We want a cheap pipe wrench for plumbers and people who do their own repairs, sold through hardware shops in many countries. Count on 50,000 a year. Price decides most sales, so spend money only where the grip needs it.

It has to turn ordinary steel pipe from 1/2 to 1-1/4 inch, which is 21.3 to 42.2 mm outside. One hand holds it, the thumb of that hand sets it, and the setting has to stay put while you work. In a tight corner you must be able to swing back and take a new bite without setting it again. The hard case is 1 inch pipe (33.4 mm) with a firm 300 N push about 200 mm from the pipe; smaller pipe gets a lighter hand. Half as much again must not leave anything bent. It will live in mud, water and oil, it should survive a 1 m fall onto concrete, and the teeth should still bite after two years of daily use.

Closed, it can be up to 280 mm long so that it fits a tool bag pocket, and it should weigh less than 900 g. In the shop it hangs on a 6 mm peg. It also needs a price and barcode label with at least 22 x 25 mm to print on, which stays on when people handle the tool.

## Design

**What the pipe does to the jaws**

A push of 300 N at 200 mm is 60 N m. On 33.4 mm pipe each jaw must drag the surface round with 60 / 0.0334 = 1.8 kN. I assume that the teeth hold while the drag is about a third of the squeeze. The squeeze is then about 5.3 kN, and the whole force on each jaw 5.6 kN.

No thumb can set that. At 20 N on a 12.5 mm radius, a 4.23 mm pitch gives 2π x 0.25 N m / 4.23 mm, or 370 N even without friction. A spanner with rigid jaws would therefore slip, and the wrench must make its own squeeze from the push on the handle.

**A jaw that rocks**

A hook-shaped jaw slides through a housing at the head of the handle, opposite a fixed heel jaw. Pushing the handle makes the pipe drag the hook toward the open side of the mouth. If the hook can rock, that movement closes the gap. At 27 mm from the shank's axis, 3 degrees moves the teeth 27 x sin 3° = 1.4 mm. Swinging back opens the gap again, and the teeth slip to a new bite.

One way to allow this is a separate housing pinned to the handle. It works, but adds a second large piece and a loaded pin. I flare the passage instead. Its front wall has a ridge 10 mm ahead of the nut's middle, and the walls fall away from it by 3 degrees. The ridge takes the sideways force, and the walls end the swing.

The rows of teeth open toward the mouth by 6.5 degrees. After a full 3 degree bite they still open by 3.5. Parallel rows would by then be closer together at their outer ends than inside.

**Setting by thumb, and staying set**

The shank is flat, 9.6 mm thick in a 10.4 mm passage, so it cannot turn. It has a 3/4-6 stub Acme thread on its two narrow edges. A 25 mm knurled nut sits in an open notch and moves the jaw 4.23 mm a turn, about five turns from the smallest pipe to the largest.

The lead angle is atan(4.23 / (π x 17.4)) = 4.4 degrees. A two-start thread would halve the turns, but at 8.8 degrees it could creep when oily.

The nut tilts with the jaw. Its rim moves 12.5 x sin 3° = 0.65 mm, which is the play I leave at each end.

**Keeping the jaw from flopping**

A single spring would hold the jaw at one end of its swing. Two like leaf springs press on opposite edges of the shank, 13 and 23 mm from the ridge. The one nearer the ridge sits in a recess 0.6 mm shallower, so it pushes harder and keeps the shank on the ridge. I estimate 22 N and 9 N at rest. Neither carries the bite.

**The hook jaw's neck**

The neck is 18.3 x 9.2 mm with a 4 mm inside corner. The squeeze acts 27 mm from the shank's axis and gives 144 N m, of which the drag takes back 11. With draft and rounded edges the section modulus is about 455 mm³, so bending is 290 MPa and tension adds 30. At the first thread the total is about 215 MPa.

The teeth must be hard and the shank tough. The jaw is drop forged from bent bar in 16MnCr5, then carburised and quenched once, for about 58 HRC at the teeth and 35 in the core. Stop-off paint keeps the carbon out of the neck and shank, because a carburised skin cracks sooner than it bends. Forging dies pay at 50,000 a year. They ask for 7 degrees of draft and stock on the cut faces. The thread is turned, the teeth are milled and the flats ground.

**A steel heel in an iron handle**

The handle is sand cast in ductile iron. The long passage and spring recesses come from one core, where a forging would need them cut. Grey iron is cheaper but brittle when dropped. Aluminium would save mass that the limit doesn't ask me to save.

The grip is an I-beam with a 4.6 mm web. At its root the hand bends it with about 30 N m. Over flanges 20 mm apart that is 1.5 kN on some 70 mm², or about 20 MPa. Casting and a comfortable grip set its size, not strength. The casting parts on its middle plane. Heel seat, tongue slot and nut notch are milled, and the handle is powder coated.

Teeth cut in the iron would save a piece, but would not stay as sharp as hardened steel. The heel jaw is therefore C45, sawn from square bar and milled, since nearly every face is cut anyway. Its teeth are induction hardened. It beds on a flat seat, and the drag pushes it against a step on the two cheeks. The rivet only keeps it from falling out.

**The small pieces**

The nut is C45, turned from 25 mm bar, hardened and tempered. The springs are 0.6 x 9 mm strip, formed on a multi-slide. The rivet is bought: 3.5 mm, with a 24 mm grip once set. The label is die-cut card that loops through the hanging slot and sticks to itself.

**Order of assembly**

1. Seat the heel jaw, put the rivet through and form its second head.
2. With the handle on its side, slide both springs in at the mouth and sideways into their recesses.
3. Hold the nut in its notch, push the shank in and turn the nut to draw it through. The shank's round tail squeezes the springs.
4. Thread the label through the slot and stick it.

**Check against the brief**

- **Pipe range: met.** With the jaw 40 mm out, the gap where a 42.2 mm pipe sits is about 44 mm. The shank's tip still stands 3 mm beyond the nut, though its rounded corners are starting to leave the last thread.
- **Set by the holding hand's thumb: to be tested.** The nut is open at the back and stands about 3 mm proud of each side.
- **Setting stays put: to be tested** with oil and knocks; the lead angle favours it.
- **New bite without resetting: to be tested** on dirty pipe. The jaw has 3 degrees each way.
- **300 N on 1 inch pipe: met for static strength,** at about 320 MPa in the neck against a core that should yield near 850. Fatigue at the root of the first thread has still to be worked out. The grip itself is to be tested.
- **Half as much again: to be tested.** The neck sees about 480 MPa, but the root of the first thread may yield a few tenths of a millimetre deep, so its 0.3 mm radius must grow first.
- **Fall of 1 m, and teeth after two years: to be tested.**
- **Mud, water and oil: to be tested.** The heel jaw is bare and the springs are only blackened; if these rust through, they need stainless strip.
- **Length closed: met,** 250 mm nearly shut, where 280 is allowed. Set for the largest pipe it is 290 mm.
- **Mass: met,** 750 g against a limit of 900.
- **Peg: to be tested** with the label on. The slot is about 8 mm high at its narrower end, but the label's loop hangs into it and must give way to the peg.
- **Label: met for print area,** 24.5 x 29 mm before the corners taper, for the 22 x 25 asked. How well it stays on is to be tested.
- **Cheap: not costed.** Pieces and assembly must be priced at 50,000 a year.

Some weak spots stay open. The neck begins to yield at about 160 N m, so a tube over the handle can bend it, and the proof torques of heavy-duty pipe wrenches, several hundred newton metres, are far out of reach. Whoever pulls on that tube falls if the neck snaps. That is why the neck and shank are masked from carburising, which leaves the thread softer against wear and yielding. Before release an overload test must show that the jaw bends visibly before it breaks; if it snaps, its steel or heat treatment must change. Opening has no hard stop: the jaw can be screwed right out for cleaning, and the springs can then drop out. The shank needs a stop at its tail, which isn't in the model yet, unless the buyer wants the jaw removable. At full rock the nut bears on one side of its face, where wear needs watching; if it is fast, that face must be domed. A worn heel jaw can be changed only by drilling out its rivet; I have yet to ask the buyer whether a screw is wanted.

design.py (build123d, millimetres) builds the pieces and their assembly, and ends with product, the parts list, where each made piece names the folder of its shop programs. Its other words: bodies: what moves as one, the first standing still; joins: how the copies of a body hold; joints: a tree, each at 0 in the pose drawn; flexible: thin and springy; stops: copies that meet at the end of a range; couples: gears, screws, belts and cables; order: each copy with the way it comes from, and how far; show: about six seconds of the product at work; stands: false if it is held, hung or bolted down; bends: pressed aside as the other moves; in_place: wound, tied or threaded where it sits; yearly: how many are made in a year; spec: the ratings, loads, sizes and flows of such a product; turn: leaves its place by turning.

FILE: design.py
"""Straight pipe wrench, 250 mm. The origin is the middle of the nut; X runs along the shank, and Z = 0 is the parting plane."""
from functools import cache
from math import cos, radians, sin, tan

from build123d import *


# Thread: 3/4-6 stub Acme, right hand
THREAD_D, ROOT_D, PITCH, THREAD_ANGLE, SHANK_GROOVE = 19, 15.8, 25.4 / 6, 29, 1.7
THREAD_START, THREAD_TURNS, ROOT_R = -13.5, 15, 0.3  # the groove starts on a flat of the shank, where it is little bent
NUT_BORE, NUT_ROOT_D, NUT_GROOVE, NUT_MOUTH = 16.6, 19.6, 1.8, 1.6  # the mouths are chamfered past the thread's root
CLOSING, OPENING = 1.85, 40  # travel until the jaws meet, and until they take a 1-1/4 in pipe (42.2 mm); beyond that the jaw screws out
ROCK = 3  # swing of the hook jaw each way

# Adjusting nut
NUT_D, NUT_L, NUT_CHAMFER, WAIST_W, WAIST_DEPTH = 25, 13.5, 0.5, 3, 0.6
KNURL_STARTS, KNURL_LEAD, KNURL_RUN, KNURL_DEPTH, KNURL_VEE = 36, 108, 18, 0.4, 120

HANDLE = [(-48, -12.5, 8), (-45, -40.7, 2.5), (13.5, -42.3, 6), (18.5, -40.4, 6), (170.5, -44.5, 4), (175.9, -36, 4),
          (170.5, -27.6, 3), (123, -20.5, 100), (99, -24.6, 35), (31, -17.3, 16), (16, -2.5, 4), (8.4, -2.5, 2.2),
          (5.8, -11.9, 2), (-5.7, -11.9, 2), (-5.7, 10.6, 4), (-14.5, 21, 5), (-37.5, 21, 5)]
CAST_DRAFT, EDGE_R, RIM_R = 2, 1.5, 1
SIDE_ROWS = [(-60, 9.6), (-20, 9.6), (20, 9.6), (60, 7.6), (100, 6.5), (140, 6.3), (180, 6.3)]  # x, half thickness at the back
SIDE_FRONT = 5.8  # half thickness beyond the front edge
CHEEK = [(-70, -48, 0), (-27.5, -48, 0), (-17, -19.5, 8), (-16, 12.5, 6), (-24, 25, 0), (-70, 25, 0)]
CHEEK_FRONT, CHEEK_BACK, CHEEK_RAMP, CHEEK_R = 9, 11, 35, 2
PAD = [(-41.8, -36.3, 1.5), (-34.8, -36.3, 1.5), (-28.3, 15.7, 1.5), (-34.2, 15.7, 1.5), (-43, -14.5, 3)]
PAD_Z, PAD_H, PAD_DRAFT = 12, 3.2, 30
RECESS_Z, RECESS_DRAFT = 6, 28  # the pocket and the web are outlined at this height
POCKET = [(-14.5, -37.2, 0), (18, -37.8, 0), (8.3, -23.3, 0), (-9, -22.5, 0)]
WEB = [(25.5, -36.7, 6), (141, -40.3, 0), (143.5, -35, 0), (153, -35, 0), (153, -28.6, 0), (123, -23.8, 90), (99, -27.9, 40), (27.5, -22.8, 7), (16.5, -13, 0), (16, -20, 3)]
WEB_T = 4.6
WEB_RAMP = Plane((28.5, -30, WEB_T / 2), z_dir=(0.25, -0.03, 1))  # the web thickens toward the lugs
HANG_SLOT = [(149.5, -39.3, 1.5), (167, -39.8, 1.5), (169.7, -35.8, 1.5), (166.8, -31.7, 1.5), (149.3, -29.2, 1.5), (146, -33.5, 1.5)]
SLOT_DRAFT, SLOT_R = 12, 0.8
NUT_PLAY = 0.65  # at each face, so that the nut can tilt with the jaw
NUT_FACE, NOTCH_FLOOR, NOTCH_R = -NUT_L / 2 - NUT_PLAY, -NUT_D / 2 - 1, 1.5  # the milled notch; the nut bears on its face toward the jaws

# Passage for the shank
PASSAGE_W, PASSAGE_R, CORE_FROM, CORE_TO = 10.4, 0.8, -60, 40
FULCRUM_X, THROAT_Y = -10, 10.3  # the jaw rocks on a ridge of the front wall; the back wall stands clear of it there
MOUTH_X, MOUTH_FLARE = -43, 5.5  # the front wall ends in a bevel, so that the heel seat's step stands on the two cheeks alone
CHANNEL_X, CHANNEL_Y = -4.5, 11.6

# Two like leaf springs, each folded back on itself, from the middle of the fold's foot
LEAF_T, LEAF_W, LEAF_FOLD_R, LEAF_BASE, LEAF_ARM, LEAF_RISE = 0.6, 9, 2.4, 15, 8, 14
LEAF_CROWN_R, LEAF_CROWN_ANGLE, LEAF_TIP, LEAF_FREE = 8, 45, 1.5, 2  # the fold stands LEAF_FREE degrees more open than it sits
LEAF_H = ((LEAF_FOLD_R + LEAF_T) * (1 + cos(radians(LEAF_RISE))) + LEAF_ARM * sin(radians(LEAF_RISE))
          + (LEAF_CROWN_R + LEAF_T) * (1 - cos(radians(LEAF_RISE))))
LEAF_CROWN_X = (LEAF_CROWN_R - LEAF_FOLD_R) * sin(radians(LEAF_RISE)) + LEAF_ARM * cos(radians(LEAF_RISE))
LEAF_PLAY, RECESS_R = 0.4, 1.2
BACK_SQUEEZE = 0.6  # the back spring is squeezed this much more, nearer the fulcrum: it keeps the shank on that ridge and the teeth on the pipe
BACK_LEAF = Location((-32, THREAD_D / 2 + LEAF_H - BACK_SQUEEZE, 0), (180, 0, 0))
FRONT_LEAF = Location((-23.5, -THREAD_D / 2 - LEAF_H, 0), (0, 180, 0))

# Both jaws; a tooth's gap is a right-angled vee that leans
TOOTH_LEAN, TOOTH_ROOT_R, TOOTH_GAP_W = 30, 0.5, 6
STOCK, GRIND = 1.2, 0.2  # on the forging's machined faces, and left for grinding

# Heel jaw, from the inner corner of its seat
SEAT_ANGLE = 3
SEAT = Location((-44.6, -12.3), SEAT_ANGLE)
HEEL_L, HEEL_H, HEEL_W = 28.5, 8, 18
HEEL_TEETH = (8, 3, 1.6)  # number, pitch, first tip
TONGUE_T, TONGUE_H, RELIEF_W, RELIEF_DEPTH, HEEL_SLOT_W, HEEL_SLOT_DEPTH = 4.8, 10.6, 1.5, 1.5, 5, 12.5
TONGUE_L, TONGUE_R, HEEL_SLOT_L = 14.3, 4, 18.5
RIVET_AT, RIVET_HEAD_D, RIVET_HEAD_H = (5.3, -19.6), 6.1, 2.1
RIVET_D, RIVET_HOLE = 3.5, 3.6  # drawn and named as set, by its grip; it is 30 long before its second head is formed

# Hook jaw
NECK, NECK_R = 9.3, 4
HOOK = [(-74.8, 8.7, 20), (-74.8, -25.5, 32), (-63, -41.5, 4), (-56, -41, 2), (-54.4, -NECK, NECK_R), (-25, -NECK, 0), (-25, NECK, 0)]
HOOK_T, HOOK_EDGE_R, FORGE_DRAFT, FORGE_R = 9.2, 1.4, 7, 2
HOOK_PAD = [(-60.3, -41, 3), (-56.2, -41, 1.2), (-55.6, -9, 2), (-57.6, -5.2, 2), (-62.6, -8.6, 3), (-62.5, -31, 2.5), (-66, -34.8, 2.5)]
HOOK_W, HOOK_PAD_R, FACET_R = 16, 0.8, 28
PAD_FACET = Plane((-58, -32, HOOK_W / 2), z_dir=(0.25, -0.06, 1))  # the pad thins toward its outer teeth
HOOK_FACE = Location((-56.7, -41.8), 180 - 3.5)  # outer end of the row of teeth
HOOK_TEETH = (10, 2.6, -1)  # number, pitch, first tip
SHANK_T, SHANK_TO, PANEL_W, PANEL_TO, PANEL_DEPTH, PANEL_DRAFT, CENTRE_D = 9.6, 49.7, 8.2, 44, 1.7, 15, 3
SHANK_FROM, PANEL_FROM, SHANK_FORGED_W = -44, -30, 21.6

# Hang tag, from the middle of its loop
TAG_AT = Location((157, -28.2), 8.5)
TAG_W, TAG_L, TAG_NECK, TAG_CORNER, TAG_SHOULDER, TAG_LOOP_R = 24.5, 38.5, 17.5, (5.3, 7), 2, 7.5
TAG_T, TAG_TAIL, TAG_CREASE, TAG_CREASE_R = 0.3, 20, 120, 1
TAG_BENDS = TAG_LOOP_R + TAG_CREASE_R + TAG_T
TAG_RISE = (TAG_BENDS * cos(radians(TAG_CREASE)) + TAG_LOOP_R - TAG_CREASE_R - TAG_T) / sin(radians(TAG_CREASE))  # loop to crease
TAG_ROOT = TAG_BENDS * sin(radians(TAG_CREASE)) + TAG_RISE * cos(radians(TAG_CREASE))  # where the flag begins

HEIGHT = PAD_Z + RIVET_HEAD_H  # of the parting plane above the floor


def outline(corners):
    """A face through corners (x, y, radius)."""
    with BuildSketch() as sketch:
        Polygon(*[c[:2] for c in corners], align=None)
        for x, y, r in corners:
            if r:
                fillet(sketch.vertices().sort_by_distance((x, y, 0))[0], r)
    return sketch.face()


def drafted(face, height, angle, r=0):
    """A prism up or down from a level face, whose edge is rounded by r. It narrows upward, or widens if the angle is negative."""
    with BuildPart() as prism:
        extrude(face, height, dir=(0, 0, 1))
        draft(prism.faces().filter_by(Plane.XY, reverse=True), Plane.XY.offset(face.center().Z), angle)
        if r:
            fillet(prism.edges().group_by(Axis.Z)[0 if height > 0 else -1], r)
    return prism.part


def facing(part, low, high):
    """The faces whose normals have a Z between low and high."""
    return part.faces().filter_by(lambda face: low <= face.normal_at().Z <= high)


def edges_of(faces, shared):
    """The edges between these faces (shared), or round them."""
    edges = [e for face in faces for e in face.edges()]
    return ShapeList(e for e in dict.fromkeys(edges) if (edges.count(e) > 1) == shared)


def groove(r, width, rise, angle, lead, length, left=False, root_r=0):
    """A helical groove about X that starts on +Z: its bottom lies at r, and it opens over rise (inward if negative)."""
    mouth = width + 2 * abs(rise) * tan(radians(angle / 2))
    corners = dict.fromkeys([(-width / 2, r, root_r), (width / 2, r, root_r), (mouth / 2, r + rise, 0), (-mouth / 2, r + rise, 0)])
    helix = Plane((0, 0, 0), (0, 0, 1), (1, 0, 0)) * Edge.make_helix(lead, length, r, lefthand=left)
    with BuildPart(mode=Mode.PRIVATE) as cut:
        sweep(Plane.XZ * outline(corners), helix, is_frenet=True)
    return cut.part


def tooth_roots(count, pitch, first_tip):
    """The roots of a row of teeth whose tips lie along -Y, the metal on +X."""
    lean = radians(TOOTH_LEAN)
    return [(pitch * sin(lean) * cos(lean), -first_tip - pitch * (k + sin(lean) ** 2)) for k in range(count)]


def tooth_gaps(teeth):
    with BuildPart() as gaps:
        with BuildSketch():
            with Locations(*[Location(root, -TOOTH_LEAN) for root in tooth_roots(*teeth)]):
                RectangleRounded(8, TOOTH_GAP_W, TOOTH_ROOT_R, align=Align.MAX)
        extrude(amount=HEEL_W, both=True)
    return gaps.part


def side_section(x, front, back):
    """Half a section of the handle, wider than its outline: level at the back, falling toward the front."""
    with BuildSketch(Plane.YZ.offset(x)) as section:
        with BuildLine():
            crown = Bezier((-50, front), (-20, back), (-5, back), (26, back))
            Polyline(crown @ 1, ((crown @ 1).X, 0), ((crown @ 0).X, 0), crown @ 0)
        make_face()
    return section.sketch


def recess(corners, ramp=None):
    """A hollow in the handle's side, down to the web."""
    with BuildPart() as hollow:
        extrude(Pos(Z=WEB_T / 2) * outline(corners), 8, dir=(0, 0, 1))
        if ramp:
            split(bisect_by=ramp)
        draft(facing(hollow, -0.1, 0.1), Plane.XY.offset(RECESS_Z), -RECESS_DRAFT)
        fillet(edges_of(facing(hollow, -0.9, 0).filter_by(GeomType.PLANE), True), EDGE_R)
        if ramp:
            fillet(edges_of(facing(hollow, -1.1, -0.9), True), 10)
        fillet(edges_of(facing(hollow, -1.1, -0.9), False), RIM_R)
    return hollow.part


@cache
def handle_body():
    """The outside of the casting."""
    with BuildPart() as cheek:
        extrude(side_section(CORE_FROM, CHEEK_FRONT, CHEEK_BACK), -CORE_FROM, dir=(1, 0, 0))
        ramp = (cos(radians(CHEEK_RAMP)), 0, -sin(radians(CHEEK_RAMP)))
        extrude(Pos(Z=CHEEK_BACK + 0.5) * outline(CHEEK), 25, dir=ramp, mode=Mode.INTERSECT)
    with BuildPart() as body:
        loft([side_section(x, SIDE_FRONT, back) for x, back in SIDE_ROWS])
        add(cheek.part)
        add(drafted(outline(HANDLE), PAD_Z, CAST_DRAFT), mode=Mode.INTERSECT)
        fillet(edges_of(facing(body, 0.6, 1.1), True).filter_by(lambda e: abs((e % 0.5).Y) > 0.6), CHEEK_R)
        fillet(edges_of(facing(body, 0.6, 1.1), False), EDGE_R)
        for hollow in recess(POCKET), recess(WEB, WEB_RAMP):
            add(hollow, mode=Mode.SUBTRACT)
            fillet(body.edges(Select.NEW), RIM_R)
        add(drafted(outline(HANG_SLOT), PAD_Z, -SLOT_DRAFT), mode=Mode.SUBTRACT)
        fillet(body.edges(Select.NEW).filter_by(lambda e: e.center().Z > 1), SLOT_R)
        add(drafted(Pos(Z=PAD_Z) * outline(PAD), -PAD_H, PAD_DRAFT, RIM_R))
        mirror(about=Plane.XY)
    return body.part


@cache
def handle_core():
    """The passage: flared walls that stop the rocking jaw, a throat with the fulcrum, a channel between the lugs, and a recess for each spring."""
    def wall(x):
        return THREAD_D / 2 + 0.05 + abs(x - FULCRUM_X) * tan(radians(ROCK))

    bevel, throat = -wall(MOUTH_X) - MOUTH_FLARE, BACK_LEAF.position.X + LEAF_CROWN_X
    front = [(CORE_FROM, bevel, 0), (MOUTH_X - MOUTH_FLARE, bevel, 2), (MOUTH_X, -wall(MOUTH_X), 2), (FULCRUM_X, -wall(FULCRUM_X), 20), (0, -wall(0), 0)]
    back = [(0, THROAT_Y, 0), (throat, THROAT_Y, 20), (CORE_FROM, wall(CORE_FROM), 0)]
    channel = [(CHANNEL_X, -CHANNEL_Y, 0), (CORE_TO, -CHANNEL_Y, 0), (CORE_TO, CHANNEL_Y, 0), (CHANNEL_X, CHANNEL_Y, 0)]
    fold, tip = -LEAF_FOLD_R - LEAF_T - LEAF_PLAY, LEAF_BASE + LEAF_PLAY + RECESS_R
    seat = outline([(fold, 0, LEAF_FOLD_R), (tip, 0, RECESS_R), (tip, 2 * LEAF_H, 0), (fold, 2 * LEAF_H, 0)])
    with BuildPart() as core:
        for plan in outline(front + back), outline(channel), BACK_LEAF * seat, FRONT_LEAF * seat:
            with BuildPart() as room:
                add(drafted(plan, PASSAGE_W / 2, 1))
                fillet(room.edges().group_by(Axis.Z)[-1], PASSAGE_R)
        mirror(about=Plane.XY)
    return core.part


def make_handle():
    with BuildPart() as handle:
        add(handle_body())
        add(handle_core(), mode=Mode.SUBTRACT)
        # Seat, slot and rivet hole for the heel jaw
        with Locations(SEAT):
            Box(HEEL_H, 2 * HEEL_L, 3 * PAD_Z, align=(Align.MAX, Align.MAX, Align.CENTER), mode=Mode.SUBTRACT)
        with BuildSketch(Plane(SEAT * Pos(Y=HEEL_SLOT_L - HEEL_L) * Rot(X=90))):
            SlotOverall(2 * HEEL_SLOT_DEPTH, HEEL_SLOT_W)
        extrude(amount=HEEL_L, mode=Mode.SUBTRACT)
        with Locations(SEAT * Pos(RIVET_AT)):
            Hole(RIVET_HOLE / 2)
        # Notch for the nut
        with BuildSketch():
            with Locations((0, NOTCH_FLOOR)):
                RectangleRounded(-2 * NUT_FACE, 2 * NUT_D, NOTCH_R, align=(Align.CENTER, Align.MIN))
        extrude(amount=PAD_Z, both=True, mode=Mode.SUBTRACT)
    return handle.part


@cache
def hook_forging():
    with BuildSketch() as shank:
        SlotCenterPoint(((SHANK_FROM + SHANK_TO) / 2, 0), (SHANK_TO - SHANK_FORGED_W / 2, 0), SHANK_FORGED_W)
    with BuildSketch() as panel:
        SlotCenterPoint(((PANEL_FROM + PANEL_TO) / 2, 0), (PANEL_TO - PANEL_W / 2, 0), PANEL_W)
    with BuildPart() as forging:
        add(drafted(outline(HOOK), HOOK_T / 2, FORGE_DRAFT))
        fillet(forging.faces().sort_by(Axis.Z)[-1].edges().sort_by(Axis.X)[:-1], HOOK_EDGE_R)
        add(drafted(Pos(Z=HOOK_W / 2 + STOCK) * outline(HOOK_PAD), -HOOK_W / 2 - STOCK, FORGE_DRAFT, HOOK_PAD_R))
        fillet(forging.edges(Select.NEW).filter_by_position(Axis.Z, HOOK_T / 2 - 0.01, HOOK_T / 2 + 0.01), FORGE_R)
        with BuildSketch(PAD_FACET):
            Circle(FACET_R)
        extrude(amount=HOOK_T, mode=Mode.SUBTRACT)
        with BuildPart() as tail:
            extrude(shank.sketch, SHANK_T / 2 + STOCK, taper=FORGE_DRAFT)
            fillet(tail.edges().group_by(Axis.Z)[-1], FORGE_R)
        add(drafted(Pos(Z=SHANK_T / 2 - PANEL_DEPTH) * panel.face(), 2 * PANEL_DEPTH, -PANEL_DRAFT, RIM_R), mode=Mode.SUBTRACT)
        mirror(about=Plane.XY)
    return forging.part


def make_hook_jaw():
    with BuildPart() as jaw:
        add(hook_forging())
        # Turned edges and ground rims of the shank
        with BuildSketch(Plane.YZ.offset(SHANK_FROM)):
            Circle(THREAD_D)
            with BuildSketch(mode=Mode.SUBTRACT):
                Circle(THREAD_D / 2)
                Rectangle(2 * THREAD_D, SHANK_T, mode=Mode.INTERSECT)
        extrude(amount=SHANK_TO - SHANK_FROM, mode=Mode.SUBTRACT)
        # Ground pads, centre hole, teeth and thread
        split(bisect_by=Plane.XY.offset(HOOK_W / 2), keep=Keep.BOTTOM)
        split(bisect_by=Plane.XY.offset(-HOOK_W / 2))
        with Locations(Location((SHANK_TO, 0, 0), (0, -90, 0))):
            Cone(CENTRE_D / 2, 0, CENTRE_D * cos(radians(30)), align=(Align.CENTER, Align.CENTER, Align.MIN), mode=Mode.SUBTRACT)
        add(HOOK_FACE * tooth_gaps(HOOK_TEETH), mode=Mode.SUBTRACT)
        turn = groove(ROOT_D / 2, SHANK_GROOVE, PITCH / 2, THREAD_ANGLE, PITCH, PITCH, root_r=ROOT_R)
        for k in range(THREAD_TURNS):
            add(Pos(THREAD_START + k * PITCH) * turn, mode=Mode.SUBTRACT)
    return jaw.part


def make_heel_jaw():
    back = TONGUE_L - HEEL_L
    tongue = [(-1, -HEEL_L, 0), (TONGUE_H, -HEEL_L, 0), (TONGUE_H, back, 0), (0, back, TONGUE_R), (0, 0, 0), (-1, 0, 0)]
    with BuildPart() as jaw:
        Box(HEEL_H, HEEL_L, HEEL_W, align=(Align.MAX, Align.MAX, Align.CENTER))
        extrude(outline(tongue), TONGUE_T / 2, both=True)
        with Locations(*[(0, 0, side * (TONGUE_T + RELIEF_W) / 2) for side in (1, -1)]):
            Box(2 * RELIEF_DEPTH, 3 * HEEL_L, RELIEF_W, mode=Mode.SUBTRACT)
        add(Pos(-HEEL_H) * tooth_gaps(HEEL_TEETH), mode=Mode.SUBTRACT)
        with Locations(RIVET_AT):
            Hole(RIVET_HOLE / 2)
    return jaw.part


def make_adjusting_nut():
    with BuildPart() as nut:
        with BuildSketch() as section:
            with Locations((0, NUT_BORE / 2)):
                Rectangle(NUT_L, (NUT_D - NUT_BORE) / 2, align=(Align.CENTER, Align.MIN))
            chamfer(section.vertices().group_by(Axis.Y)[0], NUT_MOUTH)
            chamfer(section.vertices().group_by(Axis.Y)[-1], NUT_CHAMFER)
            with Locations((0, NUT_D / 2)):
                Rectangle(WAIST_W, 2 * WAIST_DEPTH, mode=Mode.SUBTRACT)
        revolve(axis=Axis.X)
        # The thread's groove lies over the shank's crests
        turn = groove(NUT_ROOT_D / 2, NUT_GROOVE, -PITCH / 2, THREAD_ANGLE, PITCH, PITCH)
        for k in range(5):
            add(Pos(THREAD_START + (k + 0.5) * PITCH) * turn, mode=Mode.SUBTRACT)
        # Diamond knurl
        for left in False, True:
            flute = Pos(-KNURL_RUN / 2) * groove(NUT_D / 2 - KNURL_DEPTH, 0, 1.5 * KNURL_DEPTH, KNURL_VEE, KNURL_LEAD, KNURL_RUN, left)
            add([Rot(X=360 * k / KNURL_STARTS) * flute for k in range(KNURL_STARTS)], clean=False, mode=Mode.SUBTRACT)
    return nut.part


def make_leaf_spring():
    """The base lies on the floor of its recess; the arm's crown rides on the shank's edge, and the front spring's tip leads the shank in."""
    with BuildPart() as spring:
        with BuildSketch():
            with BuildLine():
                base = Line((LEAF_BASE, LEAF_T / 2), (0, LEAF_T / 2))
                fold = JernArc(base @ 1, base % 1, LEAF_FOLD_R + LEAF_T / 2, LEAF_RISE - 180)
                arm = Line(fold @ 1, fold @ 1 + (fold % 1) * LEAF_ARM)
                crown = JernArc(arm @ 1, arm % 1, LEAF_CROWN_R + LEAF_T / 2, -LEAF_CROWN_ANGLE)
                Line(crown @ 1, crown @ 1 + (crown % 1) * LEAF_TIP)
            trace(line_width=LEAF_T)
        extrude(amount=LEAF_W / 2, both=True)
    return spring.part


def make_rivet():
    with BuildPart() as rivet:
        with BuildSketch(Plane.XZ):
            with BuildLine():
                shank = Polyline((0, RIVET_HEAD_H), (0, -PAD_Z), (RIVET_D / 2, -PAD_Z), (RIVET_D / 2, 0), (RIVET_HEAD_D / 2, 0))
                TangentArc(shank @ 0, shank @ 1, tangent=(1, 0))
            make_face()
        revolve(axis=Axis.Z)
        mirror(about=Plane.XY.offset(-PAD_Z))
    return rivet.part


def tag_flag():
    """One side of the flag, from its neck outward."""
    return [(TAG_NECK / 2, 0), (TAG_W / 2, TAG_SHOULDER), (TAG_W / 2, TAG_L - TAG_CORNER[1]), (TAG_W / 2 - TAG_CORNER[0], TAG_L)]


def make_hang_tag():
    """The neck runs from the flag round the loop and up to a crease; its tail, no wider, passes flat through the slot and is stuck under the flag."""
    top = TAG_LOOP_R + TAG_T / 2
    with BuildPart() as tag:
        with BuildSketch(Plane.YZ):
            with BuildLine():
                Line((TAG_ROOT, top), (0, top))
                loop = JernArc((0, top), (-1, 0), top, 180 + TAG_CREASE)
                rise = Line(loop @ 1, loop @ 1 + (loop % 1) * TAG_RISE)
                crease = JernArc(rise @ 1, rise % 1, TAG_CREASE_R + TAG_T / 2, -TAG_CREASE)
                Line(crease @ 1, crease @ 1 + (TAG_TAIL, 0))
            trace(line_width=TAG_T)
        extrude(amount=TAG_NECK / 2, both=True)
        with BuildSketch(Pos(0, TAG_ROOT, TAG_LOOP_R)):
            Polygon(*tag_flag(), *[(-x, y) for x, y in reversed(tag_flag())], align=None)
        extrude(amount=TAG_T, dir=(0, 0, 1))
    return tag.part


if __name__ == "__main__":
    lying = Location((0, 0, HEIGHT))
    assembly = Compound(children=[
        lying * make_handle(),  # Handle-1
        lying * make_hook_jaw(),  # Hook jaw-1
        lying * SEAT * make_heel_jaw(),  # Heel jaw-1
        lying * make_adjusting_nut(),  # Adjusting nut-1
        lying * SEAT * Pos(*RIVET_AT, PAD_Z) * make_rivet(),  # Rivet-1
        lying * BACK_LEAF * make_leaf_spring(),  # Leaf spring-1
        lying * FRONT_LEAF * make_leaf_spring(),  # Leaf spring-2
        lying * TAG_AT * make_hang_tag(),  # Hang tag-1
    ])

PIVOT = [FULCRUM_X, 0, HEIGHT]
TURN = 360 / PITCH  # degrees of the nut for a millimetre of the jaw
product = {
    "name": "Pipe wrench, 250 mm",
    "yearly": 50000,

    "pieces": {
        "Handle": {"folder": "handle", "material": "ductile iron", "finish": "#ff7a1a paint"},
        "Hook jaw": {"folder": "hook_jaw", "material": "case-hardening steel 16MnCr5", "finish": "blackened steel"},
        "Heel jaw": {"folder": "heel_jaw", "material": "steel C45", "finish": "steel"},
        "Adjusting nut": {"folder": "adjusting_nut", "material": "steel C45", "finish": "blackened steel"},
        "Rivet": {"bought": f"RIVET {RIVET_D}x{2 * PAD_Z}", "finish": "zinc steel"},
        "Leaf spring": {"folder": "leaf_spring", "material": "spring steel", "finish": "blackened steel", "flexible": True},
        "Hang tag": {"folder": "hang_tag", "material": "card", "finish": "#34353f paint"},  # self-adhesive label card
    },
    "bodies": {"handle": ["Handle-1"], "nut": ["Adjusting nut-1"], "hook": ["Hook jaw-1"]},

    "joins": [["Hang tag-1", "Handle-1", "linked"]],
    "joints": [
        # There is no pin: the nut turns in its notch, and tilts with the jaw as the shank rocks on the fulcrum
        {"name": "nut", "type": "ball", "on": "handle", "moves": "nut", "at": PIVOT, "axis": [1, 0, 0],
         "range": {"tilt": [-ROCK, ROCK], "lean": [-0.5, 0.5], "turn": [-CLOSING * TURN, OPENING * TURN]}},
        {"name": "jaw", "type": "turn-slide", "on": "nut", "moves": "hook", "at": PIVOT, "axis": [-1, 0, 0],
         "range": {"slide": [-CLOSING, OPENING], "turn": [-CLOSING * TURN, OPENING * TURN]}},
    ],
    "couples": [{"follows": "jaw.slide", "drive": "nut.turn", "ratio": 1 / TURN, "between": ["Hook jaw-1", "Adjusting nut-1"]},
                {"follows": "jaw.turn", "drive": "nut.turn", "ratio": 1, "between": ["Hook jaw-1", "Handle-1"]}],  # the flat shank cannot turn in its passage
    "stops": [{"joint": "jaw.slide", "at": -CLOSING, "between": ["Hook jaw-1", "Heel jaw-1"]},
              *[{"joint": "nut.tilt", "at": end, "between": ["Hook jaw-1", "Handle-1"]} for end in (-ROCK, ROCK)]],
    "bends": [["Leaf spring-1", "Hook jaw-1"], ["Leaf spring-2", "Hook jaw-1"]],
    "order": [
        {"put": ["Handle-1"]},
        {"put": ["Heel jaw-1"], "from": [-cos(radians(SEAT_ANGLE)), -sin(radians(SEAT_ANGLE)), 0], "travel": 20},
        {"put": ["Rivet-1"], "from": [0, 0, 1], "travel": 30},  # its second head is formed in place
        # With the handle on its side, the springs slide in on edge and into their recesses, unstressed; the shank's round tail then squeezes them
        {"put": ["Leaf spring-1"], "path": [[0, -LEAF_H, 0], [-50, 0, 0]]},
        {"put": ["Leaf spring-2"], "path": [[0, LEAF_H, 0], [-50, 0, 0]]},
        {"put": ["Adjusting nut-1"], "from": [0, 1, 0], "travel": 40},
        {"put": ["Hook jaw-1"], "from": [-1, 0, 0], "travel": 100},  # the nut is turned to draw it in
        {"put": ["Hang tag-1"], "in_place": "threaded"},
    ],
    "show": [{"move": {"nut.turn": 30 * TURN}, "seconds": 2.2},
             *[{"move": {"nut.tilt": angle}, "seconds": 0.4} for angle in (ROCK, -ROCK, ROCK, -ROCK, 0)],
             {"move": {"nut.turn": 0}, "seconds": 1.8}],
    "stands": False,
    "spec": {"size": [250, None, None], "grams": 750,
             "work": [{"drive": "nut.turn", "by": "finger", "out": "jaw.slide", "travel": CLOSING + OPENING}],
             # 60 N m on a 1 in pipe: the hand, and the bite on each jaw, which is put on the jaws as drawn and not 30 mm apart
             "loads": [{"on": "Handle-1", "newtons": 300, "way": [0, -1, 0], "at": [130, -22, HEIGHT]},
                       {"on": "Hook jaw-1", "newtons": 5600, "way": [-0.95, -0.33, 0], "at": [-56, -27, HEIGHT]},
                       {"on": "Heel jaw-1", "newtons": 5600, "way": [0.95, 0.33, 0], "at": [-52, -27, HEIGHT]}]},
}
